We lease service equipment to hotels, and our customers want small room-service orders taken upstairs without sending staff. We need an indoor delivery robot on wheels, with one closed bay for the goods.

1. We will take 2,000 a year. The maker should have, in house or close by, plastics and rubber moulding, metal casting, forging, stamping and sheet work, a machine shop, gear cutting, extrusion, finishing and electronics assembly.
2. It carries 10 kg, including a carton 200 mm wide, 220 deep and 220 high. The bay's floor lies 500 to 700 mm above the ground.
3. It fits within 600 by 600 mm and 1,100 mm height, turns on the spot in a lift, and weighs at most 60 kg empty.
4. Laden, it drives at 1.2 m/s on tile and carpet, climbs 1:12 ramps, crosses 15 mm thresholds and stops within 0.5 m. If power fails on a ramp, it stays put.
5. It finds its own way, sees people over at least 200 degrees about its front, and never drives down a stair.
6. The bay opens by itself within 4 seconds, with nothing reaching beyond the robot's footprint. It stays shut against a 50 N pull, also without power, and never presses on a hand with more than 150 N.
7. It withstands a 100 N push on the closed bay and 200 N from someone leaning on the screen.
8. One charge lasts eight hours of mixed duty, averaging 48 W. Recharging takes at most 3 hours at our existing docks. These touch the robot's front on its centre line, 111 and 143 mm above the ground, and give 8 A to a 25.6 V battery. Off the dock, the contacts are dead.
9. A spilled 0.33 litre drink stays in the bay and is removed without tools.
10. A latching button stops it; staff can then roll it aside.
11. Our technicians change the battery on site without removing body covers.

# The design

**1. What a trip asks of the machine**

I design for 48 kg empty and 58 kg laden.
- A 1:12 ramp pulls back with 58 × 9.81 × 0.083 = 47 N. Thick carpet may add about 30 N.
- Stopping from 1.2 m/s in 0.6 s takes 0.36 m and 58 × 2 = 116 N.
- Hands add 100 N on the doors and 200 N on the screen.

**2. Goods on top, heavy things below**

A bay between the wheels would have its floor far below the required 500 mm. So I stack three storeys:
- a base with battery, drives and power electronics;
- a computer bay from 255 to 542 mm;
- the goods bay, where the goods stand on a grid at 617 mm.

Steel and aluminium plates, joined by aluminium posts and uprights, carry the load. The goods' weight runs down through them to the closing plate at 173 mm, from which four castors hang. The covers carry none of that weight, so one can be replaced without disturbing the doors.

**3. Drive wheels that can't lose the floor**

Two drive wheels on the middle axis, 400 mm apart, turn the robot within a circle of about 600 mm. Driving at one end would swing the other end out.

Rigid wheels between four castors fail at a threshold: with the front castors 15 mm up, the middle hangs about 7.5 mm clear. Each wheel therefore slides on two upright guides, 14 mm down and 15 mm up.
- Two springs of 47 N and 34 N of wheel and carrier press each tyre down with 128 N. At full drop about 88 N remain.
- The tyre stands 48 mm outboard of the guides. In plain bushes of the same length, friction could take 2 × 0.2 × 48 / 57, a third of the tyre's load. I use 57 mm long ball bushes.
- Ramp and carpet need 77 N, or 2.9 N m per wheel. The hub motors give 5 N m rated and 9 N m peak.
- Spring-applied 4 N m brakes hold 2 × 4 / 0.075 = 107 N without current, against 47 N.

**4. Doors that open inside the outline**

Hinged leaves half as wide as the opening would swing about 140 mm forward, well beyond the base. A drawer would come out further. I cut two leaves from one barrel of up to 212 mm radius, turning about one upright axis. Each spans 45 degrees and turns 45 degrees, to hide behind the side covers, about 12 mm clear of them.

**5. No shaft through the dinner**

That axis runs through the middle of the bay, so the leaves hang on short pivots below and above it. Driving only their feet would let a guest twist a 3 mm plastic leaf open at its head. Two shafts behind the liner therefore drive toothed sectors at foot and head, 153 mm from the door axis and 16 to 1. The lower pinions also mesh with each other, so one motor moves both leaves in opposite directions.

A worm gear motor holds the doors shut without power. Its slip clutch is set to 1.2 N m, which leaves about 17 N m at the leaves: 17 / 0.2 = 85 N at the edge. That lies between the 50 N and 150 N asked. With 1 N m, only 14 N m would be left, no more than a 100 N push at the opening's outer edge turns the leaf with. A single sector tooth sees about 72 MPa. At 18 degrees a second, opening takes 2.5 s of the 4 allowed.

**6. Eyes in a slot**

A lidar on the roof would look over low obstacles. I leave a slot from 212 to 243 mm between base and body, and put the lidar at its front. The first posts shade it from 118 degrees to each side, so 236 degrees stay clear. A depth camera and ultrasonic sensors watch lower down. Light switches under the front and the rear, two at each end, look for a missing floor. For full speed that is too late, so the depth camera looks for it too. It sits 186 mm up, and the floor 0.6 m ahead of the castors lies about 21 degrees below its axis; its view reaches 25 degrees down.

**7. Energy, dock and stop**

- The battery holds 25.6 V × 18 Ah. Nine tenths of that at 48 W last 8.6 hours.
- Two nickel-plated brass strips meet the dock. An ideal diode behind them keeps them dead elsewhere, and lets them charge a flat robot.
- The stop button cuts the door motor and brakes the wheels. Their supply drops a second later, and the spring brakes hold. A release button lifts these from the battery while it is held.

**8. Cables**

Hub leads leave through the axles and have slack for the suspension. Looms rise through a tube behind the lidar, then behind the liner. The battery's lead is long enough to unplug with the hatch down.

**Making, at 2,000 a year**

- Covers, liner and trim: injection-moulded ABS, mostly 3 mm thick. Bosses are cored and drafted, and body covers lap by 5 mm at their seams. The bay deck's tabs for the front and side covers are slotted, because ABS moves more than the frame.
- Spill tray: thermoformed PP.
- Plates, arms, brackets and goods grid: laser-cut and bent. Steel serves up to the body floor, in the door arms and in the plate that the door motor hangs from, aluminium around the bay.
- Pivot and shaft seats in the two decks: reamed in one jig, so that the gears stay aligned.
- Wheel carriers: milled aluminium. Standoffs, posts, pivots and shafts: turned.
- Uprights: sawn 20 × 20 profile, tapped at the ends.
- Sectors: hobbed steel. Pinions: hobbed brass.
- Bought: hub motors, castors, ball bushes, door motor, clutch, bearings, battery, sensors, computers and display.

**Assembly and service**

1. Build guides, carriers, springs and electronics on the bottom plate. Tighten the guides once the carriers slide freely.
2. Close the base with the plate that carries castors and posts.
3. Fit skirts, trim, lid and lidar. Wheels and battery enter from below.
4. Add the body floor with its computer.
5. Build the door module on the bay deck and lower it on as one unit.
6. Fit side panels, front panel, cheeks, cap, rear shell and service cover, in that order.

For service, four screws free the battery hatch, and the hub motors drop out through wells. The robot must stand raised for both, so the technicians' kit needs a hand-cranked, locking lift for 100 kg, which isn't in the model yet.
- Its two steel forks, 25 mm high and 16 mm wide, enter from the side between tyres and castors. The bottom plate lies 36 mm up and rests on rubber pads at the forks' ends, beside the outer standoffs.
- Each fork carries 235 N, 272 mm from its root, and sees 235 × 272 / 1,667 = 38 MPa.
- A strap ties the robot to the mast before it is raised by 250 mm. A small jack table between the forks holds hatch and battery, about 6 kg, while the screws come out.

**Check against the brief**

- *Size:* met, 544 × 544 × 994 mm against 600 × 600 × 1,100, and about 600 mm across its corners when it turns in a lift.
- *Mass:* 48 kg estimated against 60; to be weighed.
- *Carton and bay height:* met. Across a 200 mm width, the opening reaches up to 864 mm and the tray's rim to 627 mm, which leaves 237 mm for the carton's 220 mm. The grid measures 206 × 220 mm for the carton's 200 × 220, and lies at 617 mm, between the 500 and 700 asked.
- *Speed, ramp and holding:* met by calculation. At 1.2 m/s the wheels turn at 153 rpm, against 480 unloaded. Ramp and carpet need a friction coefficient of 77 / 256 = 0.30, or 0.44 at full drop, against 0.59.
- *15 mm thresholds:* missed for a square edge from rest. The laden front castors need about 245 N of push, and the tyres grip with about 150 N. The limit is about 9 mm; higher ones need a bevel or a run-up. Castors of 100 mm would still need 160 N, and more room to swing. Stronger springs alone don't cure it. These castors climb only with 163 N or more on each tyre, but above 150 N the empty robot lifts its rear castors in a full stop: with its centre of mass about 0.28 m up, that tips it with 48 × 2 × 0.28 = 27 N m, and the castors' load holds against it with (471 - 300) × 0.157 = 27 N m. What has to be worked out is room for castors of 100 mm, together with springs that press each tyre with 140 N: 160 × 289 / 313 = 148 N of push, against 164 N of grip. Both must be tried empty and laden. The tyres themselves must meet the edge rolling: from rest they would need a friction coefficient of 45 / 60 = 0.75, whatever the springs, against 150 / 256 = 0.59.
- *Stopping in 0.5 m:* to be tested on the level, where the 0.6 s stop needs a friction coefficient of 116 / 256 = 0.45. Missed down a 1:12 ramp, where it needs (116 + 47) / 256 = 0.64. The software must slow the robot to 1 m/s there, if the buyer agrees: at 1.5 m/s² it then stops in 0.1 + 0.33 = 0.43 m, with (87 + 47) / 256 = 0.52.
- *View of 200 degrees:* met, 236. Finding its own way also depends on the software and is to be tested.
- *Stairs:* to be tested, above all on glossy and dark floors. The light switches alone would miss them at full speed: they see an edge at most about 75 mm before the castors reach it, enough for about 0.35 m/s (0.035 m in 0.1 s, then 0.031 m of braking), which is also the limit in reverse. If the depth camera finds a drop 0.6 m ahead of the castors, the robot stops; with 0.1 s to notice it, that takes 0.12 + 0.36 = 0.48 m. If the camera finds nothing there, the robot slows to 0.35 m/s and leaves the edge to the light switches. Mapped slow zones keep it slow near known stairs.
- *Door time, footprint and forces:* met by calculation; the clutch setting is to be tested. There is no latch, so a pull above about 85 N opens the bay. A sensor reports it.
- *100 N on a leaf:* to be tested. The steel arms' tabs see only about 12 MPa. A push at the opening's outer edge, 140 mm from the middle, turns the leaf with 14 N m, and the clutch holds 17 N m. Even if the gears lost nothing, it would press a hand with no more than 1.2 × 16 / 0.2 = 96 N. Missed near the bay's head, 0.88 m up, where the push can tip the empty, braked robot: 88 N m against 471 × 0.157 = 74 N m after reversing, when the rear castors point inward. The new castors' wheels must therefore stand at least 88 / 471 = 0.19 m behind the middle, whichever way they point.
- *200 N on the screen:* to be tested.
- *Eight hours:* 8.6 by calculation with a new battery, to be tested in service. With 8% of its capacity lost, it falls short; its ageing has to be worked out, and a larger battery or a date for its change chosen.
- *Recharge:* 16.2 Ah / 8 A = 2 hours, plus the final taper and what the computers draw meanwhile; to be tested.
- *Dock:* met. The strips lie on the front's centre line, 111 and 143 mm up, behind the diode.
- *Spill:* met by calculation on level floor and on ramps, while the drink runs out inside the lift-out tray; to be tested in hard braking. With a 12 mm rim and the largest carton on its floor, the tray would hold less than 0.1 litre, and the rest would run into the liner, whose front is open. So the rim is 40 mm high, and a grid holds the goods 28 mm above the tray's floor. On a 1:12 ramp, 0.33 litre gathers at the low edge to a depth of √(2 × 0.083 × 330,000 / 216) = 16 mm. Braking at 2 m/s² on level floor makes that 25 mm, still below the grid. Braking down the ramp makes it √(2 × (0.083 + 0.204) × 330,000 / 216) = 30 mm, which can wet the goods from below but stays under the rim, 38 mm above the tray's floor. The drink may surge higher as it meets the rim. Under 10 kg the grid sees about 25 MPa.
- *Rolling aside:* met while the battery has charge. With a flat one, staff push against 107 N of brake. The buyer has to be asked whether that will do; if not, the brakes need a hand release.
- *Battery change:* from below, with no body cover removed, but not met until the kit's lift is designed; it is to be tried with the first robot.
- *Volume:* the processes suit 2,000 a year; tooling is not costed. That the maker has the shops asked for is still to be confirmed.

The model that follows doesn't have the 100 mm castors, their springs or the kit's lift yet, and these hold up its release.

design.py (build123d, millimetres) builds the pieces and their assembly, and ends with product, the parts list, where each made piece names the folder of its shop programs. Its other words: bodies: what moves as one, the first standing still; joins: how the copies of a body hold; joints: a tree, each at 0 in the pose drawn; stops: copies that meet at the end of a range; couples: gears, screws, belts and cables; rolls: how it runs on the floor; springs: their two ends; cables: drawn only; order: each copy with the way it comes from, and how far; show: about six seconds of the product at work; along: threaded on before the wire is fixed; carries: the load of its use; yearly: how many are made in a year; spec: the ratings, loads, sizes and flows of such a product; drives: what moves each axis; tools: tool points with their payload. Part 1 of 4:

FILE: design.py
"""Hotel delivery robot: a differential-drive base with a lidar slot, and a body with one bay behind two powered leaves."""
import math
from bisect import bisect
from functools import cache

from build123d import *


ADD, CUT, KEEP = Mode.ADD, Mode.SUBTRACT, Mode.INTERSECT
FOOT = (Align.CENTER, Align.CENTER, Align.MIN)
SIDES = (-1, 1)

# ---------------------------------------------------------------- skin
WALL = 3
SEAM = 0.8  # between fixed covers
LAP, TONGUE, REBATE = 5, 1.7, 1.5  # covers lap at their seams: how far, and how deep under the skin a tongue's face and a rebate's floor lie
REBATE_L = LAP + SEAM
BOND = 0.15  # adhesive film
HEM = 243
CAP_SEAM, TOP, TOP_SLOPE = 885, 977, 0.2  # heights over the axle; both planes rise to the rear
# level, half width, depth in front, depth behind, fullness of the oval, flare of the side panels
BODY = ((226, 242, 245, 247, 2.5, 6), (243, 249, 252, 254, 2.5, 7), (272, 254, 257, 259, 2.5, 9), (373, 253, 256, 256, 2.5, 7),
        (480, 251, 252, 250, 2.5, 4), (570, 248, 248, 243, 2.55, 0), (696, 237, 240, 230, 2.6, 0), (777, 227, 234, 219, 2.65, 0),
        (CAP_SEAM, 211, 224, 202, 2.8, 0), (911, 206, 221, 193, 2.87, 0), (936, 195, 217, 174, 3.1, 0), (956, 180, 211, 146, 3.45, 0),
        (970, 165, 200, 110, 3.95, 0), (TOP, 153, 187, 80, 4.5, 0))
BODY_RINGS = (*range(226, 290, 8), *range(292, 885, 26), *range(890, 955, 8), 960, 964, 968, 971, 973, 975, 976, TOP)
FLARE_FROM, FLARE_RUN = -100, 70
BASE_CENTRE = 14  # each skirt's oval has its middle behind the seam, so that its sides have draft
BASE = tuple((level, half, depth + BASE_CENTRE, depth + BASE_CENTRE, 2.69, 0) for level, half, depth in ((20, 262, 258), (70, 263, 262), (125, 266, 267), (178, 272, 272), (200, 270, 270), (224, 267, 267)))
BASE_RINGS = tuple(range(20, 225, 17))
RING_POINTS = 64


@cache
def row_at(rows, level):
    """The sizes at any level, on curves that pass through the rows and never overshoot them."""
    k = min(max(bisect([r[0] for r in rows], level) - 1, 0), len(rows) - 2)
    step = rows[k + 1][0] - rows[k][0]
    t = (level - rows[k][0]) / step

    def slope(j, i):
        p, q = ((rows[m + 1][i] - rows[m][i]) / (rows[m + 1][0] - rows[m][0]) for m in (max(j - 1, 0), min(j, len(rows) - 2)))
        return step * 2 * p * q / (p + q) if p * q > 0 else 0

    return [(1 - t) ** 2 * ((1 + 2 * t) * rows[k][i] + t * slope(k, i)) + t * t * ((3 - 2 * t) * rows[k + 1][i] + (t - 1) * slope(k + 1, i)) for i in range(1, 6)]


def ease(t):
    t = min(max(t, 0), 1)
    return t * t * (3 - 2 * t)


def tilt_at(level):
    return TOP_SLOPE * ease((level - 300) / (CAP_SEAM - 300))


def on_oval(rows, level, angle):
    half, front, rear, n, flare = row_at(rows, level)
    s, c = math.sin(angle), math.cos(angle)
    r = (abs(s) ** n + abs(c) ** n) ** (-1 / n)
    y = BASE_CENTRE * (rows is BASE) - c * r * (front if c > 0 else rear)
    return s * r * (half + flare * ease((y - FLARE_FROM) / FLARE_RUN)), y, level + tilt_at(level) * y


@cache
def outward(rows, level, angle):
    u, v = ([b - a for a, b in zip(on_oval(rows, level - dl, angle - da), on_oval(rows, level + dl, angle + da))] for dl, da in ((0, 0.02), (0.2, 0)))
    n = [u[i - 2] * v[i - 1] - u[i - 1] * v[i - 2] for i in range(3)]
    return [c / math.hypot(*n) for c in n]


def skin_point(rows, level, angle, inset=0):
    """A point of the skin, or so far inside it; the angle runs from the front toward +x."""
    return tuple(p - inset * n for p, n in zip(on_oval(rows, level, angle), outward(rows, level, angle)))


@cache
def skin(rows, inset=0):
    """The body or the base as one solid, so far inside its outer face."""
    levels = BODY_RINGS if rows is BODY else BASE_RINGS
    net = [[skin_point(rows, level, math.pi * (1 + 2 * k / RING_POINTS), inset) for k in range(RING_POINTS + 1)] for level in levels]
    for k in (0, -1):  # both ends are flat
        level = levels[k] - inset * (levels[k] == TOP)
        net[k] = [(x, y, level + tilt_at(levels[k]) * y) for x, y, _ in net[k]]
    side = Face.make_surface_from_array_of_points(net, tol=0.06, min_deg=3, max_deg=3)
    return Solid(Shell([side, *(Face(Wire([e])) for e in side.edges() if e.is_closed)]))


def on_front(rows, x, z, inset=0):
    """The point of the skin's front that lies at x and z."""
    level, angle = min(z + 25 * (z > 600), TOP - 12), x / 300
    for _ in range(30):
        p, a, b = (skin_point(rows, level + dl, angle + da, inset) for dl, da in ((0, 0), (0.1, 0), (0, 0.001)))
        if abs(p[0] - x) + abs(p[2] - z) < 0.005:
            break
        ax, az, bx, bz = a[0] - p[0], a[2] - p[2], b[0] - p[0], b[2] - p[2]
        level += 0.1 * ((x - p[0]) * bz - (z - p[2]) * bx) / (ax * bz - az * bx)
        angle += 0.001 * (ax * (z - p[2]) - az * (x - p[0])) / (ax * bz - az * bx)
    return Vector(x, p[1], z)


def loop(points):
    return Wire([Edge.make_spline(list(points), periodic=True, parameters=list(range(len(points) + 1)))])


def arch(points):
    """An open curve, closed by a straight line between its ends."""
    return Wire([Edge.make_spline(list(points), parameters=list(range(len(points)))), Edge.make_line(points[-1], points[0])])


def evenly(points, count, closed=True):
    """Evenly spaced points on the curve through the given ones."""
    curve = Edge.make_spline([Vector(*p) for p in points], periodic=closed)
    return tuple((p.X, p.Y) for p in curve.positions([k / (count - (not closed)) for k in range(count)]))


def both_sides(half, closed=True):
    """A front view, clockwise, from its right half."""
    return (*half, *((-x, z) for x, z in half[-2:0:-1])) if closed else (*((-x, z) for x, z in half[:0:-1]), *half)


def grown(points, by, closed=True):
    """A clockwise outline, moved outward."""
    out = []
    for k, (u, v) in enumerate(points):
        a, b = (points[k - 1], points[(k + 1) % len(points)]) if closed else (points[max(k - 1, 0)], points[min(k + 1, len(points) - 1)])
        out.append((u - by * (b[1] - a[1]) / math.dist(a, b), v + by * (b[0] - a[0]) / math.dist(a, b)))
    return tuple(out)


def at_depth(points, y):
    return [Vector(x, y, z) for x, z in points]


def draped(rows, points, inset):
    return [on_front(rows, x, z, inset) for x, z in points]


def ruled(wires, hollow=False):
    """Ruled faces from each outline or blend to the next: a ring if hollow, else a solid with flat ends."""
    runs = [wire if isinstance(wire, tuple) else (wire,) for wire in wires]
    pairs = zip(runs, [*runs[1:], runs[0]] if hollow else runs[1:])
    faces = [Face.make_surface_from_curves(a, b) for p, q in pairs for a, b in zip(p[-1].edges(), q[0].edges())]
    faces += [Shell.make_loft(run).face() for run in runs if len(run) > 1]
    return Solid(Shell(faces if hollow else [*faces, Face(runs[0][0]), Face(runs[-1][-1])])).fix()


def blend(before, corner, after, run):
    """The three outlines that round a corner between two ruled faces; run is how far the blend reaches along each."""
    ends = [[c + (p - c).normalized() * run for c, p in zip(corner, side)] for side in (before, after)]
    return loop(ends[0]), loop([(a + c * 2 + b) / 4 for a, c, b in zip(ends[0], corner, ends[1])]), loop(ends[1])


def front_prism(points, closed=True, near=-330, far=-40):
    """An outline of the front view, drawn through the front of the robot."""
    return Solid.extrude(Face((loop if closed else arch)(at_depth(points, near))), (0, far - near, 0))


def side_prism(curve, corners=(), near=-300, far=300):
    """An outline of the side view: a curve through (y, z) points, then straight to each corner."""
    points = [Vector(near, *p) for p in curve]
    path = [points[-1], *(Vector(near, *p) for p in corners), points[0]]
    return Solid.extrude(Face(Wire([Edge.make_spline(points), *(Edge.make_line(a, b) for a, b in zip(path, path[1:]))])), (far - near, 0, 0))


def block(x0, x1, y0, y1, z0, z1):
    return Solid.make_box(abs(x1 - x0), abs(y1 - y0), abs(z1 - z0), Plane((min(x0, x1), min(y0, y1), min(z0, z1))))


def sloped(level):
    """The plane that rises to the rear like the top."""
    return Plane((0, 0, level), x_dir=(1, 0, 0), z_dir=(0, -TOP_SLOPE, 1))


def above(level):
    return sloped(level) * block(-400, 400, -400, 400, 0, 300)


def turned(profile, plane=Plane.XY):
    """A solid of revolution about the plane's normal, from (radius, height) corners."""
    return plane * Solid.revolve(Face(Wire.make_polygon([(r, 0, z) for r, z in profile])), 360, Axis.Z)


# ---------------------------------------------------------------- levels and fixing points
SKIRT_FOOT, TRIM_FOOT, TRIM_TOP = 36, 198, 212
BOTTOM_Z, BOTTOM_T = 36, 4
CLOSING_Z, FLOOR_Z, DECK_Z, TOP_DECK_Z, PLATE_T = 173, 252, 542, 921, 3
TAB_W, TAB_RISE, TAB_EDGE = 20, 17, 7  # bent tabs that carry the covers; TAB_RISE: plate's near face to the screw
FLOOR_FIX, DECK_FIX, SKIRT_FIX, SKIRT_LOW_FIX = FLOOR_Z + 24, DECK_Z - TAB_RISE, CLOSING_Z + 16, 75
HIGH_FIX, TAB_SLOT = FLOOR_Z + 60, 6  # a driver passes over the motion computer; the bay deck's tabs are slotted upright, for the covers' shrinkage and warming
# (across, the tab's outer face, height)
STEM_FIXES = ((0, 232, HIGH_FIX), (-50, 224, DECK_FIX), (50, 224, DECK_FIX))
CHEEK_FIXES = ((88, 229, FLOOR_FIX), (145, 208, FLOOR_FIX), (148, 196, DECK_FIX))
SIDE_FIXES = ((-30, 236, FLOOR_FIX), (70, 236, HIGH_FIX), (-45, 226, DECK_FIX), (70, 226, DECK_FIX))
SIDE_REST = (100, 184, 896)  # a side panel's head rests on this tab, and the cap holds it there
SHELL_FIX, COVER_SEAM = DECK_Z + PLATE_T + TAB_RISE, 548
COVER_FIXES, SHELL_FIXES = ((110, 226, FLOOR_FIX), (110, 216, DECK_FIX)), ((55, 224, SHELL_FIX), (40, 182, 900))
SKIRT_FIXES = ((36, 242, SKIRT_LOW_FIX), (140, 228, SKIRT_FIX))
ANGLE_FACE, ANGLE_RISE, ANGLE_FIX, ANGLE_X = 242, SKIRT_LOW_FIX - BOTTOM_Z - BOTTOM_T, 19, (36, 84)  # the front skirt's four brackets, which are screwed on from below
FRONT_SKIRT_FIXES = ((ANGLE_X[0], ANGLE_FACE, SKIRT_LOW_FIX), (ANGLE_X[1], ANGLE_FACE, CLOSING_Z - ANGLE_RISE))
BOSS_D, PILOT_D, DRAFT = 7, 2.7, math.tan(math.radians(0.6))  # for 3.5 mm thread-forming screws
SOCKET_D, SOCKET_FLOOR, CLEAR_M4 = 9, 2.5, 4.5


def paired(points):
    """Each point on both sides."""
    return [(side * x, *rest) for x, *rest in points for side in SIDES]


def wall_ahead(inner, seat, way):
    """How far it is from a seat to the wall, and a plane that lies within the wall there."""
    start, way = Vector(seat), Vector(way)
    point, normal = min(((p, n) for p, n in inner.find_intersection_points(Axis(start, way)) if (p - start).dot(way) > 0 and n.dot(way) > 0), key=lambda hit: (hit[0] - start).length)
    return (point - start).length, Plane(point + normal * 1.2, z_dir=normal)


def boss(inner, seat, way, d=BOSS_D, pilot=PILOT_D):
    """A screw boss from its seat out to the wall, cored down to the wall."""
    (length, root), plane = wall_ahead(inner, seat, way), Plane(seat, z_dir=way)
    deep = min(length - 1.2, 10 * pilot)
    post = turned([(0, deep), (pilot / 2 - deep * DRAFT, deep), (pilot / 2, 0.8), (pilot / 2 + 0.5, 0), (d / 2, 0), (d / 2 + (length + 12) * DRAFT, length + 12), (0, length + 12)], plane)
    return post.split(root, keep=Keep.BOTTOM)


def cup(plane, high, d=SOCKET_D):
    return turned([(0, 0), (d / 2 + 2, 0), (d / 2 + 2 + high * DRAFT, high), (0, high)], plane)


def cup_bore(plane, high, d=SOCKET_D, hole=CLEAR_M4):
    return turned([(0, -1), (hole / 2, -1), (hole / 2, SOCKET_FLOOR), (d / 2, SOCKET_FLOOR), (d / 2 + high * DRAFT, high), (0, high)], plane)


def sunk_seat(inner, seat, way, d=SOCKET_D, hole=CLEAR_M4):
    """A cup from the wall in to its seat, and the bore that a screw or boss enters from outside."""
    (length, root), plane = wall_ahead(inner, seat, way), Plane(seat, z_dir=way)
    return cup(plane, length + 22, d).split(root, keep=Keep.BOTTOM), cup_bore(plane, length + 22, d, hole)


# ---------------------------------------------------------------- face: panel, stepped frame, bevel
PANEL_INSET, PANEL_WALL, PANEL_LAP, BEVEL_LAP, BEVEL_LAND = 5, 3.4, 20, 4, 1.5
OPENING = evenly(both_sides(((0, 882), (39, 880), (71, 874), (104, 863), (121, 850), (132, 828), (138, 795), (141, 730), (139, 665), (132, 629), (121, 609), (97, 596), (60, 590), (0, 588))), 64)
FRAME_EDGE = evenly(both_sides(((0, 903), (58, 901), (104, 893), (130, 881), (146, 860), (157, 827), (162, 779), (163, 730), (161, 665), (152, 627), (135, 602), (103, 583), (62, 574), (0, 572))), 64)
BLACK_EDGE = evenly(both_sides(((0, 909), (58, 907), (104, 901), (133, 886), (151, 864), (163, 827), (168, 769), (169, 720), (167, 665), (161, 626), (147, 599), (123, 579), (100, 561),
                                (84, 543), (70, 513), (65, 478), (56, 372), (49, 295), (43, 232)), False), 101, False)
WHITE_EDGE = evenly(both_sides(((0, 924), (60, 923), (110, 917), (142, 902), (163, 873), (175, 830), (181, 770), (182, 720), (180, 663), (172, 617), (156, 591), (129, 570), (106, 553),
                                (91, 536), (78, 509), (72, 477), (62, 372), (55, 295), (49, 232)), False), 101, False)
FRAME_STEPS, FRAME_WALL, FRAME_LAP = 4, 2.2, 7
FRAME_ROOT_R, FRAME_BACK_R = 0.6, 1.1  # before and behind the lap
BEVEL_BREAK = 0.7  # the back edge of the bevel's lip is broken, so that it doesn't run out thin at the sides
CAMERA_Z, CAMERA_D, HOOD_FACE, HOOD_BACK = 924, 16, -206, -187
HOOD, HOOD_BLEND = ((-36, 919), (-22, 925.5), (-13, 937), (13, 937), (22, 925.5), (36, 919)), 9
HOOD_ROOM = ((-22, 921.5), (-11, 934.5), (11, 934.5), (22, 921.5))
STEM_LINE = ((-36, 341), (-30, 337), (30, 337), (36, 341))
LUG_X, LUG_W, LUG_END, LUG_HOLE_Y = 45, 20, -148, -157

DOOR_Y, DOOR_OPEN, LEAF_SPAN = 8, 45, 45  # both leaves turn about one upright axis
LEAF = ((200, 552), (212, 735), (191, 911))  # radius and height at the foot, the crown and the head
LEAF_GAP, LEAF_SEAM = 2.5, 1
SEAM_STEP = ((0, 673), (16, 690), (16, 788), (0, 805))


def leaf_radius(z):
    arc = Edge.make_three_point_arc(*LEAF)
    return arc.arc_center.X + math.sqrt(arc.radius ** 2 - (z - arc.arc_center.Y) ** 2)


def between_seams(side=0, top=-SEAM / 2):
    """From the hem up to the cap's seam, or so far past it, on one side or both."""
    return block(side * 20 if side else -300, side * 300 if side else 300, -300, 300, HEM, 1000).cut(above(CAP_SEAM + top))


def tongue_cut(beyond):
    """What a cover loses beyond its seam, so that only its tongue is left there."""
    return beyond.cut(skin(BODY, TONGUE))


def rebate_cut(room, floor=REBATE):
    return room.intersect(skin(BODY, floor))


def hood(by=0, face=HOOD_FACE, back=HOOD_BACK, corners=HOOD, blend=HOOD_BLEND):
    """The camera's hood, blended at its shoulders and feet, and drafted toward the front."""
    def outline(y, more):
        wire = Wire.make_polygon([(x + math.copysign(0.5 if z > CAMERA_Z else 3, x) * more, y, z + (more if z > CAMERA_Z else -more)) for x, z in corners])
        return wire.fillet_2d(blend, [v for v in wire.vertices() if v.Z > CAMERA_Z])
    return Solid.make_loft([outline(face, by), outline(back, by + 0.02 * (back - HOOD_FACE))], ruled=True)


def hood_room(by=0):
    return hood(by, HOOD_FACE + 2.5 - by, HOOD_BACK + 5, HOOD_ROOM, HOOD_BLEND - 2.5)


def panel_lug(side):
    z = TOP_DECK_Z + PLATE_T

    def outline(y, more):
        return Wire.make_polygon([(side * LUG_X + u * (LUG_W / 2 + more), y, v) for u, v in ((-1, z), (1, z), (1, z + 2.2 + more), (-1, z + 2.2 + more))])
    return ruled([outline(LUG_END, 0), outline(-215, 0.9)]).intersect(Pos(0, 1.5, -1) * skin(BODY, PANEL_INSET))


def panel_blank():
    """The gloss black border and stem, before its lugs are drilled; its edge lies behind the bevel."""
    inner = skin(BODY, PANEL_INSET + PANEL_WALL)
    with BuildPart() as panel:
        add(front_prism(grown(BLACK_EDGE, PANEL_LAP, False), False))
        add(block(-300, 300, -340, 0, 200, HEM), mode=CUT)
        add(front_prism(FRAME_EDGE, near=-340, far=-30), mode=CUT)
        add(skin(BODY, PANEL_INSET), mode=KEEP)
        add(inner, mode=CUT)
        add([boss(inner, (x, -y, z), (0, -1, 0)) for x, y, z in STEM_FIXES])
        for side in SIDES:
            add(panel_lug(side))
        add(block(-CAMERA_D / 2 - 2, CAMERA_D / 2 + 2, -230, -150, CAMERA_Z - CAMERA_D / 2 - 1, 950), mode=CUT)
        y = on_front(BODY, 0, STEM_LINE[0][1], PANEL_INSET).Y
        with BuildSketch(Plane.XZ.offset(-y - 1)):  # the fine line across the stem
            Polygon(*STEM_LINE, *[(x, z + 1.1) for x, z in STEM_LINE[::-1]], align=None)
        extrude(amount=5, mode=CUT)
    return panel.part


def make_front_panel():
    blank = panel_blank()
    with BuildPart() as panel:
        add(blank)
        with Locations(*[(side * LUG_X, LUG_HOLE_Y, TOP_DECK_Z) for side in SIDES]):
            Cylinder(CLEAR_M4 / 2, 20, mode=CUT)
    return panel.part


@cache
def frame_curves():
    """The door frame's section, corner by corner: the steps from the panel in to the leaves, and the wall behind them."""
    rim = draped(BODY, grown(FRAME_EDGE, -1.6), PANEL_INSET)
    lip = [Vector(x, DOOR_Y - math.sqrt((leaf_radius(z) + LEAF_GAP + FRAME_WALL) ** 2 - x * x), z) for x, z in OPENING]
    shares = [(k + across, k + deep) for k in range(FRAME_STEPS) for across, deep in ((0.55, 0.92), (1, 1))]
    steps = [[Vector(a.X + (b.X - a.X) * s / FRAME_STEPS, a.Y + (b.Y - a.Y) * d / FRAME_STEPS, a.Z + (b.Z - a.Z) * s / FRAME_STEPS) for a, b in zip(rim, lip)] for s, d in shares]

    def behind(points, wider):
        return [Vector(x, p.Y + FRAME_WALL, z) for p, (x, z) in zip(points, grown([(p.X, p.Z) for p in points], wider))]

    seat = PANEL_INSET + PANEL_WALL + BOND
    front = [draped(BODY, grown(FRAME_EDGE, FRAME_LAP), seat), draped(BODY, grown(FRAME_EDGE, -0.3), seat), draped(BODY, grown(FRAME_EDGE, -0.4), PANEL_INSET), rim, *steps]
    root = draped(BODY, grown(FRAME_EDGE, 0.5), seat + FRAME_WALL)
    back = [behind(steps[-1], 0.02), *(behind(s, FRAME_WALL) for s in steps[-2:1:-1])]
    back += [[Vector(p.X, max(p.Y, q.Y + 0.3), p.Z) for p, q in zip(behind(steps[1], FRAME_WALL), root)], root, draped(BODY, grown(FRAME_EDGE, FRAME_LAP + 0.02), seat + FRAME_WALL)]
    return front, back


def make_door_frame():
    front, back = frame_curves()
    with BuildPart() as frame:
        add(ruled([loop(front[0]), blend(*front[:3], FRAME_ROOT_R), *map(loop, front[2:] + back[:-2]), blend(*back[-3:], FRAME_BACK_R), loop(back[-1])], hollow=True))
    return frame.part


def bevel_band(first, last):
    """A stretch of the white bevel round the panel, with the lip that lies behind cheeks and cap."""
    outer = grown(WHITE_EDGE, -SEAM / 2, False)
    lap, middle = grown(WHITE_EDGE, BEVEL_LAP, False), grown(WHITE_EDGE, BEVEL_LAP / 2, False)
    seat = PANEL_INSET - 2 * BOND

    def between(share):
        return [(a[0] + (b[0] - a[0]) * share, a[1] + (b[1] - a[1]) * share) for a, b in zip(BLACK_EDGE, outer)]

    section = [(BLACK_EDGE, PANEL_INSET - BEVEL_LAND), (grown(outer, -0.15, False), 0), (outer, WALL + BOND), (middle, WALL + BOND), (lap, WALL + BOND), (lap, seat - BEVEL_BREAK),
               (grown(lap, -BEVEL_BREAK, False), seat), (middle, seat), *((between(k / 3), seat) for k in (3, 2, 1, 0))]
    curves = [draped(BODY, points[first:last], inset) for points, inset in section]
    for k in (0, -1):  # flat ends, which are cut off
        z = curves[0][k].Z
        for curve in curves:
            curve[k] = Vector(curve[k].X, curve[k].Y, z)
    edges = [Edge.make_spline(c, parameters=list(range(len(c)))) for c in curves]
    ends = [Face(Wire.make_polygon([c[k] for c in curves])) for k in (0, -1)]
    return Solid(Shell([*(Face.make_surface_from_curves(a, b) for a, b in zip(edges, [*edges[1:], edges[0]])), *ends])).fix()


def make_bevel_right():
    with BuildPart() as bevel:
        add(bevel_band(59, None))
        add([block(0, 300, -340, 0, 200, HEM), above(CAP_SEAM - SEAM / 4)], mode=CUT)
    return bevel.part


def other_hand(make):
    right = made(make)
    with BuildPart() as part:
        add(mirror(right, Plane.YZ, mode=Mode.PRIVATE))
    return part.part


@cache
def made(make):
    return make()


def make_bevel_left():
    return other_hand(make_bevel_right)


def brow_blank():
    """The bevel over the door, with the camera's hood, before that is drilled."""
    with BuildPart() as brow:
        add(bevel_band(35, 66))
        add(above(CAP_SEAM + SEAM / 4), mode=KEEP)
        add(hood().cut(Pos(0, -0.5, 0) * skin(BODY, PANEL_INSET)))
        add(hood_room(), mode=CUT)
    return brow.part


def make_brow():
    blank = brow_blank()
    with BuildPart() as brow:
        add(blank)
        with Locations(Plane.XZ * Pos(0, CAMERA_Z, -HOOD_FACE)):
            Cylinder(CAMERA_D / 2, 40, mode=CUT)
    return brow.part


# ---------------------------------------------------------------- cheeks, side panels, lights
SIDE_SEAM = ((-90, 495), (-80, 560), (-66, 650), (-57, 760), (-52, 900))  # (y, z)
WEDGE_FRONT = ((-196, 236), (-178, 243), (-160, 256), (-146, 279), (-132, 318), (-118, 380), (-104, 440), (-92, 490))
WEDGE_REAR = ((-52, 236), (-72, 243), (-90, 260), (-97, 290), (-96, 380), (-92, 450), (-89, 490))
LIGHT = evenly(((-98, 447), (-96.5, 440), (-99, 380), (-101, 328), (-104, 317), (-111, 314), (-118, 318), (-120, 329), (-111, 380), (-100.5, 440)), 60)
WEDGE_LAP, WEDGE_SINK, REAR_SEAM = 10, PANEL_INSET - WALL, 125
SIDE_LAP_FROM = 520  # cheek and side panel lap above the wedge


def shifted(curve, dy):
    return [(y + dy, z) for y, z in curve]


def behind_cheek(dy=0):
    return side_prism(shifted((*WEDGE_FRONT, *SIDE_SEAM[1:]), dy - SEAM / 2), ((-52, 1010), (320, 1010), (320, 200), (-196, 200)), -320, 320)


def before_side(dy=0):
    return side_prism(shifted((*WEDGE_REAR, *SIDE_SEAM[1:]), dy + SEAM / 2), ((-52, 1010), (-320, 1010), (-320, 200), (-52, 200)), -320, 320)


def cheek_rebate(more=0, floor=REBATE):
    return rebate_cut(block(100, 300, -200, -20, SIDE_LAP_FROM - 2 - more, 950) & behind_cheek(SEAM / 2 - REBATE_L - more), floor)


def make_cheek_right():
    """The cap holds the tongue at its head; its edges lie on the bevel's lip and the side panel's tongue."""
    inner = skin(BODY, WALL)
    with BuildPart() as cheek:
        add(between_seams(1, LAP))
        add(behind_cheek(), mode=CUT)
        add(front_prism(grown(WHITE_EDGE, SEAM / 2, False), False), mode=CUT)
        add(skin(BODY), mode=KEEP)
        add(inner, mode=CUT)
        add(tongue_cut(above(CAP_SEAM - SEAM / 2)), mode=CUT)
        add(cheek_rebate(), mode=CUT)
        add([boss(inner, (x, -y, z), (0, -1, 0)) for x, y, z in CHEEK_FIXES])
    return cheek.part


def make_cheek_left():
    return other_hand(make_cheek_right)


def make_side_panel_right():
    """Its tongues lie behind cheek, cap, rear shell and service cover."""
    inner = skin(BODY, WALL)
    upper = block(-330, 330, -330, 0, SIDE_LAP_FROM, 1020)
    rim = (block(100, 300, -200, 0, SIDE_LAP_FROM - 5, 1000) & before_side()).fuse(above(CAP_SEAM - SEAM / 2), block(100, 300, REAR_SEAM - SEAM / 2, 200, 200, 1000))
    with BuildPart() as side:
        add(between_seams(1, LAP))
        add([before_side(-LAP - SEAM / 2), block(0, 320, REAR_SEAM + LAP, 320, 200, 1010)], mode=CUT)
        add(before_side().cut(upper), mode=CUT)
        add(skin(BODY), mode=KEEP)
        add(inner, mode=CUT)
        add(tongue_cut(rim), mode=CUT)
        add([boss(inner, (x, y, z), (1, 0, 0)) for y, x, z in (*SIDE_FIXES, SIDE_REST)])
    return side.part


def make_side_panel_left():
    return other_hand(make_side_panel_right)


def wedge_prism(more, top=0):
    front, rear = shifted(WEDGE_FRONT, -more), shifted(WEDGE_REAR, more)
    edges = [Edge.make_spline([Vector(150, *p) for p in curve]) for curve in (front, rear)]
    path = [edges[0] @ 1, edges[0] @ 1 + (0, 0, top), edges[1] @ 1 + (0, 0, top), edges[1] @ 1] if top else [edges[0] @ 1, edges[1] @ 1]
    outline = Wire([*edges, Edge.make_line(edges[0] @ 0, edges[1] @ 0), *(Edge.make_line(a, b) for a, b in zip(path, path[1:]))])
    return Solid.extrude(Face(outline), (150, 0, 0)).cut(block(0, 320, -320, 320, 200, HEM))


def light_prism(more=0):
    return Solid.extrude(Face(loop([Vector(140, y, z) for y, z in grown(LIGHT, more)])), (170, 0, 0))


def make_light_surround_right():
    """The grey wedge between cheek and side panel, with lips that lie behind both."""
    with BuildPart() as wedge:
        add(wedge_prism(WEDGE_LAP, WEDGE_LAP))
        add(Pos(-BOND, 0, 0) * skin(BODY, WALL), mode=KEEP)
        add(wedge_prism(-0.2).intersect(skin(BODY, WEDGE_SINK)))
        add(skin(BODY, PANEL_INSET), mode=CUT)
        add(light_prism(BOND), mode=CUT)
    return wedge.part


def make_light_surround_left():
    return other_hand(make_light_surround_right)


def make_light_guide_right():
    with BuildPart() as guide:
        add(light_prism())
        add(Pos(-0.5, 0, 0) * skin(BODY), mode=KEEP)
        add(Pos(-0.5, 0, 0) * skin(BODY, WALL), mode=CUT)
    return guide.part


def make_light_guide_left():
    return other_hand(make_light_guide_right)


def make_light_strip_right():
    """A flexible LED strip, stuck behind the light guide."""
    with BuildPart() as strip:
        add(light_prism(3))
        add(Pos(-BOND, 0, 0) * skin(BODY, PANEL_INSET), mode=KEEP)
        add(Pos(-2, 0, 0) * skin(BODY, PANEL_INSET), mode=CUT)
    return strip.part


def make_light_strip_left():
    return other_hand(make_light_strip_right)


# ---------------------------------------------------------------- rear shell
WELL_Z, WELL_Y, WELL_W, WELL_H = 835, 204, 150, 56  # the shallow service panel behind the screen; the stop button stands 10 to 18 proud of its rim
WELL_R = WALL / 2  # its inside corners
BUTTON_X, BUTTON_HOLE = 46, 16.2
FAN_Z, FAN_Y, FAN_PITCH, VENT = 400, 238, 50, (7, 8, 3.5, 56)  # vents: count, pitch, width, length


def service_well(more=0):
    def outline(y, wider):
        return (Plane.XZ.offset(-y) * Pos(0, WELL_Z) * RectangleRounded(WELL_W + 2 * wider, WELL_H + 2 * wider, 14 + wider, mode=Mode.PRIVATE)).wire()
    well = Solid.make_loft([outline(WELL_Y - more, more), outline(WELL_Y + 50 - more, more + 6)], ruled=True)
    return well.fillet(WELL_R + more / 3, well.faces().sort_by(Axis.Y)[0].edges())


def rear_blank(low, high):
    with BuildPart() as blank:
        add(between_seams())
        add(block(-320, 320, REAR_SEAM + SEAM / 2, 320, low, high), mode=KEEP)
        add(skin(BODY), mode=KEEP)
    return blank.part


def rear_rebate(more=0, floor=REBATE, head=False):
    """Along the side panels' tongues, and under the rear shell's."""
    room = block(-320, 320, 100, REAR_SEAM + REBATE_L + more, 235, 940)
    return rebate_cut(room.fuse(block(-320, 320, 100, 320, COVER_SEAM - REBATE_L - more, COVER_SEAM + 5)) if head else room, floor)


def make_rear_shell():
    inner, blank, well, well_wall = skin(BODY, WALL), rear_blank(COVER_SEAM - LAP, 1010), service_well(), service_well(WALL)
    room, sockets = inner.cut(well_wall), [sunk_seat(inner, seat, (0, 1, 0)) for seat in paired(SHELL_FIXES)]
    well_root = room.faces().sort_by(SortBy.AREA)[-1].edges().filter_by(lambda edge: well_wall.is_inside(edge @ 0.5, 0.01))
    with BuildPart() as shell:
        add(blank)
        add(room.fillet(WELL_R, well_root), mode=CUT)
        add(well, mode=CUT)
        add(tongue_cut(block(-320, 320, 100, 320, 500, COVER_SEAM + SEAM / 2)), mode=CUT)
        add(rear_rebate(), mode=CUT)
        add([wall for wall, _ in sockets])
        add([bore for _, bore in sockets], mode=CUT)
        with BuildSketch(Plane.XZ.offset(-WELL_Y)):
            with Locations((0, WELL_Z)):
                with GridLocations(BUTTON_X, 0, 3, 1):
                    Circle(BUTTON_HOLE / 2)
        extrude(amount=WALL + 1, both=True, mode=CUT)
    return shell.part


def make_service_cover():
    """Closes the computer's bay, and carries the fan."""
    inner, blank = skin(BODY, WALL), rear_blank(200, COVER_SEAM - SEAM / 2)
    sockets = [sunk_seat(inner, seat, (0, 1, 0)) for seat in paired(COVER_FIXES)]
    with BuildPart() as cover:
        add(blank)
        add(inner, mode=CUT)
        add(rear_rebate(head=True), mode=CUT)
        add([wall for wall, _ in sockets] + [boss(inner, (u * FAN_PITCH / 2, FAN_Y, FAN_Z + v * FAN_PITCH / 2), (0, 1, 0)) for u in SIDES for v in SIDES])
        add([bore for _, bore in sockets], mode=CUT)
        count, pitch, wide, long = VENT
        with BuildSketch(Plane.XZ.offset(-FAN_Y - 2)):
            with Locations((0, FAN_Z)):
                with GridLocations(0, pitch, 1, count - 2):
                    SlotOverall(long, wide)
                with GridLocations(0, pitch * (count - 1), 1, 2):
                    SlotOverall(long - 20, wide)
        extrude(amount=-30, mode=CUT)
    return cover.part


# ---------------------------------------------------------------- cap and glass
GLASS_W, GLASS_L, GLASS_AT, GLASS_T, GLASS_FULL = 290, 183, -85, 3, 4  # on the sloping top
DISPLAY = (229, 149, 6)  # 10.1 inch panel
CROWN_AT, CROWN_W, CROWN_L, CROWN_H = 52, 124, 56, 5
CROWN_R = (CROWN_L ** 2 / 4 + CROWN_H ** 2) / (2 * CROWN_H)
MIC_X, MIC_Y, MIC_D, MIC_FIX, MIC_SEAT = (-17, -8, 0, 8, 17), 48, 1.8, 30, 974
CAP_PEG, CAP_POST, CAP_FIX = (130, -125), (130, -95), (162, 129)  # pegs in grommets, posts that carry the glass to the top deck, screws from below
PEG_D, PEG_TIP = 15.6, TOP_DECK_Z - 4
GRILLE_AT, GRILLE_ROWS, GRILLE_PITCH, GRILLE_SLOT = (-80, 910), 12, 3.6, (44, 1.6)


def glass_outline(more=0):
    def squircle(t):
        r = (abs(math.sin(t)) ** GLASS_FULL + abs(math.cos(t)) ** GLASS_FULL) ** (-1 / GLASS_FULL)
        return (GLASS_W / 2 + more) * r * math.sin(t), GLASS_AT + (GLASS_L / 2 + more) * r * math.cos(t)
    return [squircle(2 * math.pi * k / 48) for k in range(48)]


def glass_pocket(more, deep):
    """The glass's seat; its sides stand upright, with draft."""
    floor = [sloped(TOP).from_local_coords((x, y, -deep)) for x, y in glass_outline(more)]
    mouth = [sloped(TOP).from_local_coords((x, y, -deep)) + (0, 0, 12) for x, y in glass_outline(more + 0.4)]
    return ruled([loop(floor), loop(mouth)])


def crown(lower=0):
    """The low swelling behind the glass, over the microphones."""
    radius = CROWN_R
    ends = [(side * 0.6 * CROWN_W, radius - 1.44 * CROWN_H) for side in SIDES]
    with BuildPart() as dome:
        with BuildSketch():
            with BuildLine():
                ThreePointArc(ends[0], (0, radius), ends[1])
                Polyline(ends[0], (ends[0][0], 0), (ends[1][0], 0), ends[1])
            make_face()
        revolve(axis=Axis.X, revolution_arc=180)
        split(bisect_by=Plane.XY.offset(radius - CROWN_H - 1))
    return sloped(TOP - lower) * Pos(0, CROWN_AT, CROWN_H - radius) * dome.part


def grille_blades(side):
    """The slots of a speaker grille, which run with the cap's seam."""
    y, z = GRILLE_AT
    slot = SlotOverall(*GRILLE_SLOT, rotation=math.degrees(math.atan(TOP_SLOPE)), mode=Mode.PRIVATE).face()
    return [Solid.extrude(Plane.YZ.offset(side * 165) * Pos(y, z + GRILLE_PITCH * (k - (GRILLE_ROWS - 1) / 2)) * slot, (side * 60, 0, 0)) for k in range(GRILLE_ROWS)]


def cap_cut_out(more=0):
    return front_prism(grown(WHITE_EDGE, SEAM / 2 + more, False), False, far=-120).fuse(hood(SEAM / 2 + more, -260, HOOD_BACK + SEAM / 2 + more))


def cap_post(x, y, foot):
    """A post under the glass with a lead-in at its foot, and its core."""
    plane, high, r = Plane((x, y, foot)), TOP + TOP_SLOPE * y - foot, PEG_D / 2
    post = turned([(0, 0), (r - 1, 0), (r, 2), (r + high * DRAFT, high), (0, high)], plane).split(sloped(TOP - GLASS_T - BOND - 1), keep=Keep.BOTTOM)
    return post, turned([(0, SOCKET_FLOOR), (r - 2, SOCKET_FLOOR), (r - 2 + high * DRAFT, high), (0, high)], plane)


CAP_POSTS = paired(((*CAP_PEG, PEG_TIP), (*CAP_POST, TOP_DECK_Z + PLATE_T)))


def cap_blank():
    """The cap without its speaker grilles."""
    seat, deck = GLASS_T + BOND, TOP_DECK_Z + PLATE_T
    room = skin(BODY, WALL).cut(ruled([loop([sloped(TOP).from_local_coords((x, y, h)) for x, y in glass_outline(more)]) for more, h in ((0, -seat - 2.5), (5, -2))])).fuse(crown(WALL))
    posts = [cap_post(*at) for at in CAP_POSTS]
    outer, pocket, dome = skin(BODY), glass_pocket(0.7, seat), crown()
    bosses = [boss(crown(WALL), (side * MIC_FIX, MIC_Y, MIC_SEAT), (0, 0, 1), 6, 2.2) for side in SIDES]
    bosses += [boss(skin(BODY, WALL), (x, y, deck), (0, 0, 1), 8.4, 3.3) for x, y in paired([CAP_FIX])]
    with BuildPart() as cap:
        add(above(CAP_SEAM + SEAM / 2))
        add(cap_cut_out(), mode=CUT)
        add(outer, mode=KEEP)
        add(dome)
        add([room, pocket], mode=CUT)
        add(rebate_cut(sloped(CAP_SEAM + REBATE_L) * block(-400, 400, -400, 400, -20, 0)), mode=CUT)
        add(bosses)
        add([post for post, _ in posts])
        with BuildSketch(sloped(TOP)):
            with Locations((0, GLASS_AT + 0.6)):
                RectangleRounded(DISPLAY[0] + 3, DISPLAY[1] + 5, 3)
        window = extrude(amount=-10, dir=(0, 0, 1), mode=Mode.PRIVATE)
        add([window, *(core for _, core in posts), *(Solid.make_cylinder(MIC_D / 2, 30, Plane((x, MIC_Y, TOP))) for x in MIC_X)], mode=CUT)
    return cap.part


def make_top_cap():
    blank, blades = cap_blank(), [blade for side in SIDES for blade in grille_blades(side)]
    with BuildPart() as cap:
        add(blank)
        add(blades, mode=CUT)
    return cap.part


def make_top_glass():
    with BuildPart() as glass:
        add(Solid.extrude(Face(loop(glass_outline())), (0, 0, -GLASS_T)))
    return glass.part


# ---------------------------------------------------------------- door leaves: each stands about the door axis, its middle toward -y
ARM_REACH, ARM_T, ARM_PITCH, ARM_TAB = 175, 3, 56, 14  # to the tab's face; between its screws; arm's outer face to the screws
PIVOT_L, PIVOT_GAP = 36, (5, 4)  # an arm's distance from its pivot's foot and head; the upper pivot hangs turned over
LOWER_PIVOT_Z, UPPER_PIVOT_Z = DECK_Z + PLATE_T, TOP_DECK_Z - PIVOT_L
# the outer faces of each leaf's lower and upper arm: the right leaf's lie low on the pivots; the left leaf's lie high, turned over
ARM_Z = {1: (LOWER_PIVOT_Z + PIVOT_GAP[0], UPPER_PIVOT_Z + PIVOT_GAP[1]), -1: (LOWER_PIVOT_Z + PIVOT_L - PIVOT_GAP[1], TOP_DECK_Z - PIVOT_GAP[0])}


def leaf_seats(side):
    """Where a leaf lies on its arms: foot, then head. The frame hides these screws."""
    return [(u * ARM_PITCH / 2, -ARM_REACH, z + side * ARM_TAB) for z in ARM_Z[side] for u in SIDES]


@cache
def barrel(inset=0):
    """The solid of revolution that both leaves are cut from."""
    arc = Edge.make_three_point_arc(*LEAF)
    radius, (r0, z0) = arc.radius - inset, (arc.arc_center.X, arc.arc_center.Y)
    a, b, c = (Vector(0, r0 + math.sqrt(radius ** 2 - (z - z0) ** 2), z) for z in (LEAF[0][1] - 30, LEAF[1][1], LEAF[2][1] + 30))
    path = [c, Vector(0, 0, c.Z), Vector(0, 0, a.Z), a]
    return Solid.revolve(Face(Wire([Edge.make_three_point_arc(a, b, c), *(Edge.make_line(p, q) for p, q in zip(path, path[1:]))])), 360, Axis.Z)


def leaf(side):
    half, inner = math.radians(LEAF_SPAN / 2), barrel(WALL)

    def across(x, z):  # a point of the seam, as this leaf's own frame has it
        r = leaf_radius(z) - WALL / 2
        return r * math.sin(math.asin((x + side * (LEAF_SEAM / 2 + WALL / 2 * math.tan(half))) / r) - side * half), z

    heights = [LEAF[0][1] + (LEAF[2][1] - LEAF[0][1]) * k / 6 for k in range(7)]
    sockets = [sunk_seat(inner, seat, (0, -1, 0)) for seat in leaf_seats(side)]
    with BuildPart() as part:
        with BuildSketch(Plane.XZ.offset(150)):
            with BuildLine():
                (_, z0), (step, z1), (_, z2), (_, z3) = SEAM_STEP
                for x, low, high in ((0, heights[0], z0), (step, z1, z2), (0, z3, heights[-1])):
                    ThreePointArc(*(across(x, z) for z in (low, (low + high) / 2, high)))
                Line(across(0, z0), across(step, z1))
                Line(across(step, z2), across(0, z3))
                edge = [(side * r * math.sin(half), z) for r, z in LEAF]
                ThreePointArc(*edge)
                Line(edge[0], across(0, heights[0]))
                Line(edge[2], across(0, heights[-1]))
            make_face()
        extrude(amount=80)
        add(barrel(), mode=KEEP)
        add(inner, mode=CUT)
        add([wall for wall, _ in sockets])
        add([bore for _, bore in sockets], mode=CUT)
    return part.part


def make_leaf_right():
    return leaf(1)


def make_leaf_left():
    return leaf(-1)


# ---------------------------------------------------------------- base covers
PAD_FOOT = evenly(((226, 191), (240, 190), (247, 176), (247, 141), (241, 95), (227, 69), (204, 58), (159, 52), (94, 50), (50, 52), (36, 64), (41, 89), (60, 125), (84, 153), (116, 166), (181, 183)), 56)
PAD_FACE = evenly(((221, 179), (234, 178), (241, 166), (241, 134), (234, 98), (221, 75), (201, 65), (159, 61), (103, 61), (72, 63), (61, 72), (64, 90), (77, 118), (95, 141), (125, 156), (181, 170)), 56)
PAD_PROUD, PAD_EDGE, PAD_FIXES = 6, 1.2, ((95, 80), (195, 84), (205, 156))
SONAR_AT, SONAR_PITCH, SONAR_D, SONAR_DISH = (148, 128), 27, 16, (50, 24)
REAR_SONAR_Z = 90
RECESS_Y, RECESS_W, RECESS_Z = -264, 102, 174  # the flat that carries the sensor window
WINDOW, WINDOW_Z, APERTURES = (98, 20, 2), 186, ((-30, 10), (-3, 6), (29, 9))
STRIP_W, STRIP_H, STRIP_FIX, STRIP_SEATS = 36, 7, 26, ((-251, 111), (-254, 143))  # seats: y, z


def recess(more=0, lean=0):
    """The sunk flat under the trim; it widens upward and outward. lean is the trim's draft."""
    def outline(y, wide, flare, low):
        return Wire.make_polygon([(x * (wide + more), y + more + lean * (z - TRIM_FOOT), z - more * (z < 200)) for x, wide, z in ((-1, wide, low), (1, wide, low), (1, wide + flare, 230), (-1, wide + flare, 230))])
    return ruled([outline(RECESS_Y, RECESS_W / 2, 12, RECESS_Z), outline(RECESS_Y - 12, RECESS_W / 2 + 14, 62, RECESS_Z - 6)])


def sonar_plane():
    """On the right corner panel, facing out."""
    x, z = SONAR_AT
    a, b = (on_front(BASE, x + d, z, -PAD_PROUD) for d in (-10, 10))
    return Plane(on_front(BASE, x, z, -PAD_PROUD), x_dir=b - a, z_dir=(b - a).cross(Vector(0, 0, 1)))


def pad_seats():
    return [(x, round(on_front(BASE, x, z, WALL).Y + 12), z) for x, z in PAD_FIXES]


def skirt_half(end=-SEAM / 2):
    with BuildPart() as half:
        add(block(-300, 300, end, -300, SKIRT_FOOT, TRIM_FOOT))
        add(skin(BASE), mode=KEEP)
    return half.part


def make_front_skirt():
    inner, blank = skin(BASE, WALL), skirt_half()
    sockets = [sunk_seat(inner, (side * x, y + SOCKET_FLOOR, z), (0, -1, 0), BOSS_D + 1, 3.9) for x, y, z in pad_seats() for side in SIDES]
    with BuildPart() as skirt:
        add(blank)
        add(inner.cut(recess(WALL)), mode=CUT)
        add(recess(), mode=CUT)
        add(block(-300, 300, -REBATE_L, 10, SKIRT_FOOT - 5, TRIM_FOOT + 5).intersect(skin(BASE, REBATE)), mode=CUT)
        add([wall for wall, _ in sockets])
        add([bore for _, bore in sockets], mode=CUT)
        add([boss(inner, (x, -y, z), (0, -1, 0)) for x, y, z in paired(FRONT_SKIRT_FIXES)])
        add([boss(inner, (side * STRIP_FIX, y, z), (0, -1, 0), 6, 2.2) for y, z in STRIP_SEATS for side in SIDES])
        with BuildSketch(Plane.XZ.offset(200)):  # strips, depth camera, sonars
            with Locations(*[(0, z) for _, z in STRIP_SEATS]):
                RectangleRounded(STRIP_W + 1.5, STRIP_H + 1.5, 0.6)
            with Locations((0, WINDOW_Z)):
                SlotOverall(76, 13)
            with Locations(*[(side * (SONAR_AT[0] - 6), SONAR_AT[1]) for side in SIDES]):
                RectangleRounded(62, 30, 8)
        extrude(amount=90, mode=CUT)
    return skirt.part


def make_rear_skirt():
    """Drawn facing forward, like the front one, behind whose ends its tongues lie."""
    inner, blank = skin(BASE, WALL), skirt_half(LAP)
    sockets = [sunk_seat(inner, (x, -y, z), (0, -1, 0)) for x, y, z in paired(SKIRT_FIXES)]
    with BuildPart() as skirt:
        add(blank)
        add(inner, mode=CUT)
        add(block(-300, 300, -SEAM / 2, 20, SKIRT_FOOT - 5, TRIM_FOOT + 5).cut(Rot(0, 0, 180) * skin(BASE, TONGUE)), mode=CUT)
        add([wall for wall, _ in sockets])
        add([bore for _, bore in sockets], mode=CUT)
        with BuildSketch(Plane.XZ.offset(200)):
            with Locations((0, 128)):
                with GridLocations(0, 9, 1, 5):
                    SlotOverall(90, 3.5)
            with Locations(*paired([(SONAR_PITCH / 2, REAR_SONAR_Z)])):
                Circle(SONAR_D / 2)
        extrude(amount=90, mode=CUT)
    return skirt.part


def pad_sides(face, foot, high, low):
    """The chamfer from a corner panel's face to its foot, and its edge, which stands square on the skirt."""
    rim = draped(BASE, foot, low)
    sunk = [p - (on_front(BASE, p.X + 1, p.Z, low) - p).cross(on_front(BASE, p.X, p.Z + 1, low) - p).normalized() * WALL for p in rim]
    return ruled([loop(c) for c in (at_depth(face, -320), draped(BASE, face, high), rim, sunk, at_depth([(p.X, p.Z) for p in sunk], -90))])


def sonar_dish(more=0):
    def outline(h, wider):
        return (sonar_plane().offset(h) * SlotOverall(SONAR_DISH[0] + 2 * wider, SONAR_DISH[1] + 2 * wider, mode=Mode.PRIVATE)).wire()
    return Solid.make_loft([outline(-2.5 - more, more / 2 - 2), outline(3 - more, more / 2 + 3.5)], ruled=True)


def corner_blank():
    """The right corner panel before its sonar holes are drilled."""
    inner, dish, dish_wall = skin(BASE, WALL - PAD_PROUD), sonar_dish(), sonar_dish(2.5)
    room = pad_sides(grown(PAD_FACE, -2), grown(PAD_FOOT, -3), WALL - PAD_PROUD - 0.8, 1.5).intersect(inner)
    with BuildPart() as pad:
        add(pad_sides(grown(PAD_FACE, -0.6), PAD_FOOT, -PAD_PROUD - 0.6, -PAD_EDGE))
        add(skin(BASE, -PAD_PROUD), mode=KEEP)
        add(Pos(0, -BOND, 0) * skin(BASE), mode=CUT)
        add(Compound(room.solids()).cut(dish_wall), mode=CUT)
        add(dish, mode=CUT)
        add([boss(inner, seat, (0, -1, 0)) for seat in pad_seats()])
    return pad.part


def make_corner_panel_right():
    blank = corner_blank()
    with BuildPart() as pad:
        add(blank)
        with Locations(sonar_plane()):
            with GridLocations(SONAR_PITCH, 0, 2, 1):
                Cylinder(SONAR_D / 2, 14, mode=CUT)
    return pad.part


def make_corner_panel_left():
    return other_hand(make_corner_panel_right)


TRIM_WALL, TRIM_LEDGE, LID_T = 2.5, 14, 2.5
RIM_R, LID_EDGE_R, CUP_R = 1.2, 3.2, 0.8  # inside corners of trim and lid, the lid's foot, and the floors of its screw cups
POSTS, POST_D = ((97, -95), (200, 0), (97, 95)), 40  # each on both sides
LIDAR_Y, LIDAR_BASE, LIDAR_D = -170, 60, 56
LIDAR_WAY = (84, 64, 9)  # the lidar lifts out through this opening in the lid and the body's floor
DUCT_Y, DUCT_D = 150, 40  # the cable tube behind the lidar
LID_FIXES = ((200, -95), (200, 95), (55, -205), (55, 205))


def base_band(inset, z0, z1, lean=0, front=0, foot=0):
    """A slice of the base's oval; lean is its draft, front flattens it behind the sensor recess, foot rounds its lower edge."""
    seam = math.acos(BASE_CENTRE / row_at(BASE, TRIM_FOOT)[1])
    quarter = [on_oval(BASE, TRIM_FOOT, seam * k / 12)[:2] for k in range(13)]
    points = both_sides([*quarter, *((x, -y) for x, y in quarter[-2::-1])])

    def outline(z, more):
        return [Vector(x, y + front * max(-y / 270, 0) ** 8, z) for x, y in grown(points, more)]
    low, high = outline(z0, inset), outline(z1, inset + lean)
    return ruled([blend(outline(z0, inset + foot), low, high, foot) if foot else loop(low), loop(high)])


def make_red_trim():
    ledge = TRIM_FOOT + 2
    room = base_band(TRIM_WALL + 1.2, ledge, TRIM_TOP + 1, -0.3).cut(recess(TRIM_WALL, -DRAFT))
    with BuildPart() as trim:
        add(base_band(0, TRIM_FOOT, TRIM_TOP, 1.2))
        add(room.fillet(RIM_R, room.edges().group_by(Axis.Z)[0]), mode=CUT)
        add(base_band(TRIM_LEDGE, TRIM_FOOT - 1, ledge + 1, -0.1), mode=CUT)
        add(recess(0, DRAFT), mode=CUT)
    return trim.part

def make_base_lid():
    """The black dish in the lidar slot."""
    z, seat, edge = TRIM_FOOT + 2, CLOSING_Z + PLATE_T, TRIM_WALL + 1.7
    with BuildPart() as lid:
        add(base_band(edge, z, TRIM_TOP, -0.2, 5.5, LID_EDGE_R))
        add(base_band(edge + 2, z + LID_T, TRIM_TOP + 1, -0.4, 5.5, RIM_R), mode=CUT)
        add([cup(Plane((x, y, seat)), z - seat + 1) for x, y in paired(LID_FIXES)])
        add([cup_bore(Plane((x, y, seat)), z - seat + 4) for x, y in paired(LID_FIXES)], mode=CUT)
        for level, radius in ((z, RIM_R), (seat + SOCKET_FLOOR, CUP_R)):
            circles = lid.edges().filter_by(GeomType.CIRCLE).filter_by(lambda edge: edge.radius > CLEAR_M4 / 2 + 1)
            fillet(circles.filter_by_position(Axis.Z, level - 0.1, level + 0.1), radius)
        with BuildSketch(Plane.XY.offset(z - 1)):
            with Locations(*paired(POSTS), (0, DUCT_Y)):
                Circle(POST_D / 2 + 0.8)
            with Locations((0, LIDAR_Y)):
                RectangleRounded(*LIDAR_WAY)
        extrude(amount=LID_T + 2, mode=CUT)
    return lid.part


def make_sensor_window():
    with BuildPart() as window:
        with BuildSketch():
            RectangleRounded(*WINDOW[:2], 5)
            for x, d in APERTURES:
                with Locations((x, 0)):
                    Circle(d / 2, mode=CUT) if x < 20 else RectangleRounded(d + 1, d - 1, 1.5, mode=CUT)
        extrude(amount=WINDOW[2])
    return window.part


# ---------------------------------------------------------------- sheet metal
CLEAR = {3: 3.4, 3.5: 3.9, 4: 4.5, 4.2: 4.8, 5: 5.5, 6: 6.6, 8: 9, 10: 10.5}  # a hole of the screw's own size is tapped
CLINCH_HOLE = 5.4  # M4 threads in 3 mm sheet are self-clinching nuts
FRONT, RIGHT, REAR, LEFT = 0, 90, 180, 270


def folded(path, t, r):
    """The section of a bent strip, from the corners of its middle line; r is the inner radius."""
    points = [Vector(*p) for p in path]
    ways = [(b - a).normalized() for a, b in zip(points, points[1:])]
    edges, ends = [], []
    for side in SIDES:
        out = [Vector(-w.Y, w.X) * side * t / 2 for w in ways]
        here = points[0] + out[0]
        ends.append((here, points[-1] + out[-1]))
        for corner, u, v, a, b in zip(points[1:-1], ways, ways[1:], out, out[1:]):
            centre, start, stop = corner + (v - u) * (r + t / 2), corner - u * (r + t / 2) + a, corner + v * (r + t / 2) + b
            edges += [Edge.make_line(here, start), Edge.make_three_point_arc(start, centre + (u - v).normalized() * (start - centre).length, stop)]
            here = stop
        edges.append(Edge.make_line(here, ends[-1][1]))
    return Face(Wire([*edges, *(Edge.make_line(a, b) for a, b in zip(*ends))]))


def hat(span, high, reach, wide, t):
    """A top hat across x: its crown lies on z = 0, its feet end at z = high and x = reach."""
    x, z = (span + t) / 2, high - t / 2
    with BuildPart() as strip:
        with BuildSketch(Plane.XZ):
            add(folded([(-reach, z), (-x, z), (-x, t / 2), (x, t / 2), (x, z), (reach, z)], t, t))
        extrude(amount=wide / 2, both=True)
    return strip.part


def bent_tab(z, t, face, height, hole=0, slot=0):
    """A tab on a plate's front edge; its inner radius is a millimetre more than the plate is thick."""
    with BuildPart() as tab:
        with BuildSketch(Plane.YZ):
            add(folded([(2 * t + 2 - face, z + t / 2), (t / 2 - face, z + t / 2), (t / 2 - face, height + math.copysign(TAB_EDGE, height - z))], t, t + 1))
        extrude(amount=TAB_W / 2, both=True)
        if hole:
            with BuildSketch(Plane.XZ.offset(face)):
                with Locations((0, height)):
                    SlotOverall(slot, hole, rotation=90) if slot else Circle(hole / 2)
            extrude(amount=-t, mode=CUT)
    return tab.part


def plate(outline, z, t, holes, tabs=(), openings=()):
    """A chassis plate. holes: diameter and places; tabs: side, across, outer face, height of the screw, its hole and slot."""
    r = t + 1
    flaps = [(side, across, bent_tab(z, t, *sizes)) for side, across, *sizes in tabs]
    with BuildPart() as part:
        with BuildSketch(Plane.XY.offset(z)):
            add(outline)
            for d, places in holes:
                with Locations(*places):
                    Circle(d / 2, mode=CUT)
            for opening in openings:
                add(opening, mode=CUT)
            for side, across, face, *_ in tabs:
                with Locations(Rot(0, 0, side) * Pos(across, t + r - face)):
                    Rectangle(TAB_W + 2 * t, 60, align=(Align.CENTER, Align.MAX), mode=CUT)
                    with GridLocations(TAB_W + t, 0, 2, 1):
                        SlotCenterToCenter(t, t, rotation=90, mode=CUT)  # bend relief
        extrude(amount=t)
        if tabs:
            add([Rot(0, 0, side) * Pos(across, 0) * tab for side, across, tab in flaps])
    return part.part


def tabs_at(height, front=(), sides=(), rear=()):
    """The tabs for the covers' fixing points at one height: front and side screws go into bosses, rear ones into the tab or its nut."""
    hole = (CLEAR[3.5], TAB_SLOT * (height == DECK_FIX))
    return ([(FRONT, x, y, z, *hole) for x, y, z in front if z == height]
            + [(side, y if side == RIGHT else -y, x, z, *hole) for y, x, z in sides if z == height for side in (RIGHT, LEFT)]
            + [(REAR, x, y, z, 4 if z == SKIRT_LOW_FIX else CLINCH_HOLE) for x, y, z in paired(rear) if z == height])


def grid(dx, dy, at=(0, 0)):
    return [(at[0] + u * dx / 2, at[1] + v * dy / 2) for u in SIDES for v in SIDES]


# ---------------------------------------------------------------- base
TRACK, WHEEL_D, TYRE_W = 400, 150, 46
AXLE_D, AXLE_FLATS, AXLE_Z = 15, 12, WHEEL_D / 2
CARRIER_X, CARRIER, CARRIER_SLOT = 152, (32, 124, 40), 11.5
CARRIER_Z = AXLE_Z + AXLE_FLATS / 2 - CARRIER_SLOT
GUIDE_PITCH, GUIDE_D, GUIDE_THREAD, SPIGOT_HOLE = 90, 12, 23, 8.03  # guides and door pivots stand in reamed holes
BUSH_D, BUSH_L, BUSH_FLANGE, BUSH_SINK = 21, 57, (32, 42, 6), (7.5, 4.1)  # LMK12L ball bush; its flange: square, over the corners, thick
BUSH_HOLES = [(16 * math.cos(math.radians(a)), 16 * math.sin(math.radians(a))) for a in range(45, 360, 90)]
CLAMP, CLAMP_PITCH = (32, 46, 8), 28
DROP, RISE, SEAT_Z, SEAT_T = 14, 15, 156, 4  # the tyres keep the floor at the foot and the crest of an 8 degree ramp
SPRING_WIRE, SPRING_D, SPRING_COILS, SPRING_FREE = 1.8, 24, 7, 70
BOTTOM_TOP, CLOSING_TOP, FLOOR_TOP, DECK_TOP, TOP_DECK_TOP = BOTTOM_Z + BOTTOM_T, CLOSING_Z + PLATE_T, FLOOR_Z + PLATE_T, DECK_Z + PLATE_T, TOP_DECK_Z + PLATE_T
CARRIER_TOP = CARRIER_Z + CARRIER[2]
BUSH_TOP = CARRIER_TOP + BUSH_FLANGE[2]
SPRING_Z = BUSH_TOP + SEAT_T
SPRING_FITTED, STOP_L = SEAT_Z - SPRING_Z, BUSH_TOP - BUSH_L - DROP - BOTTOM_TOP
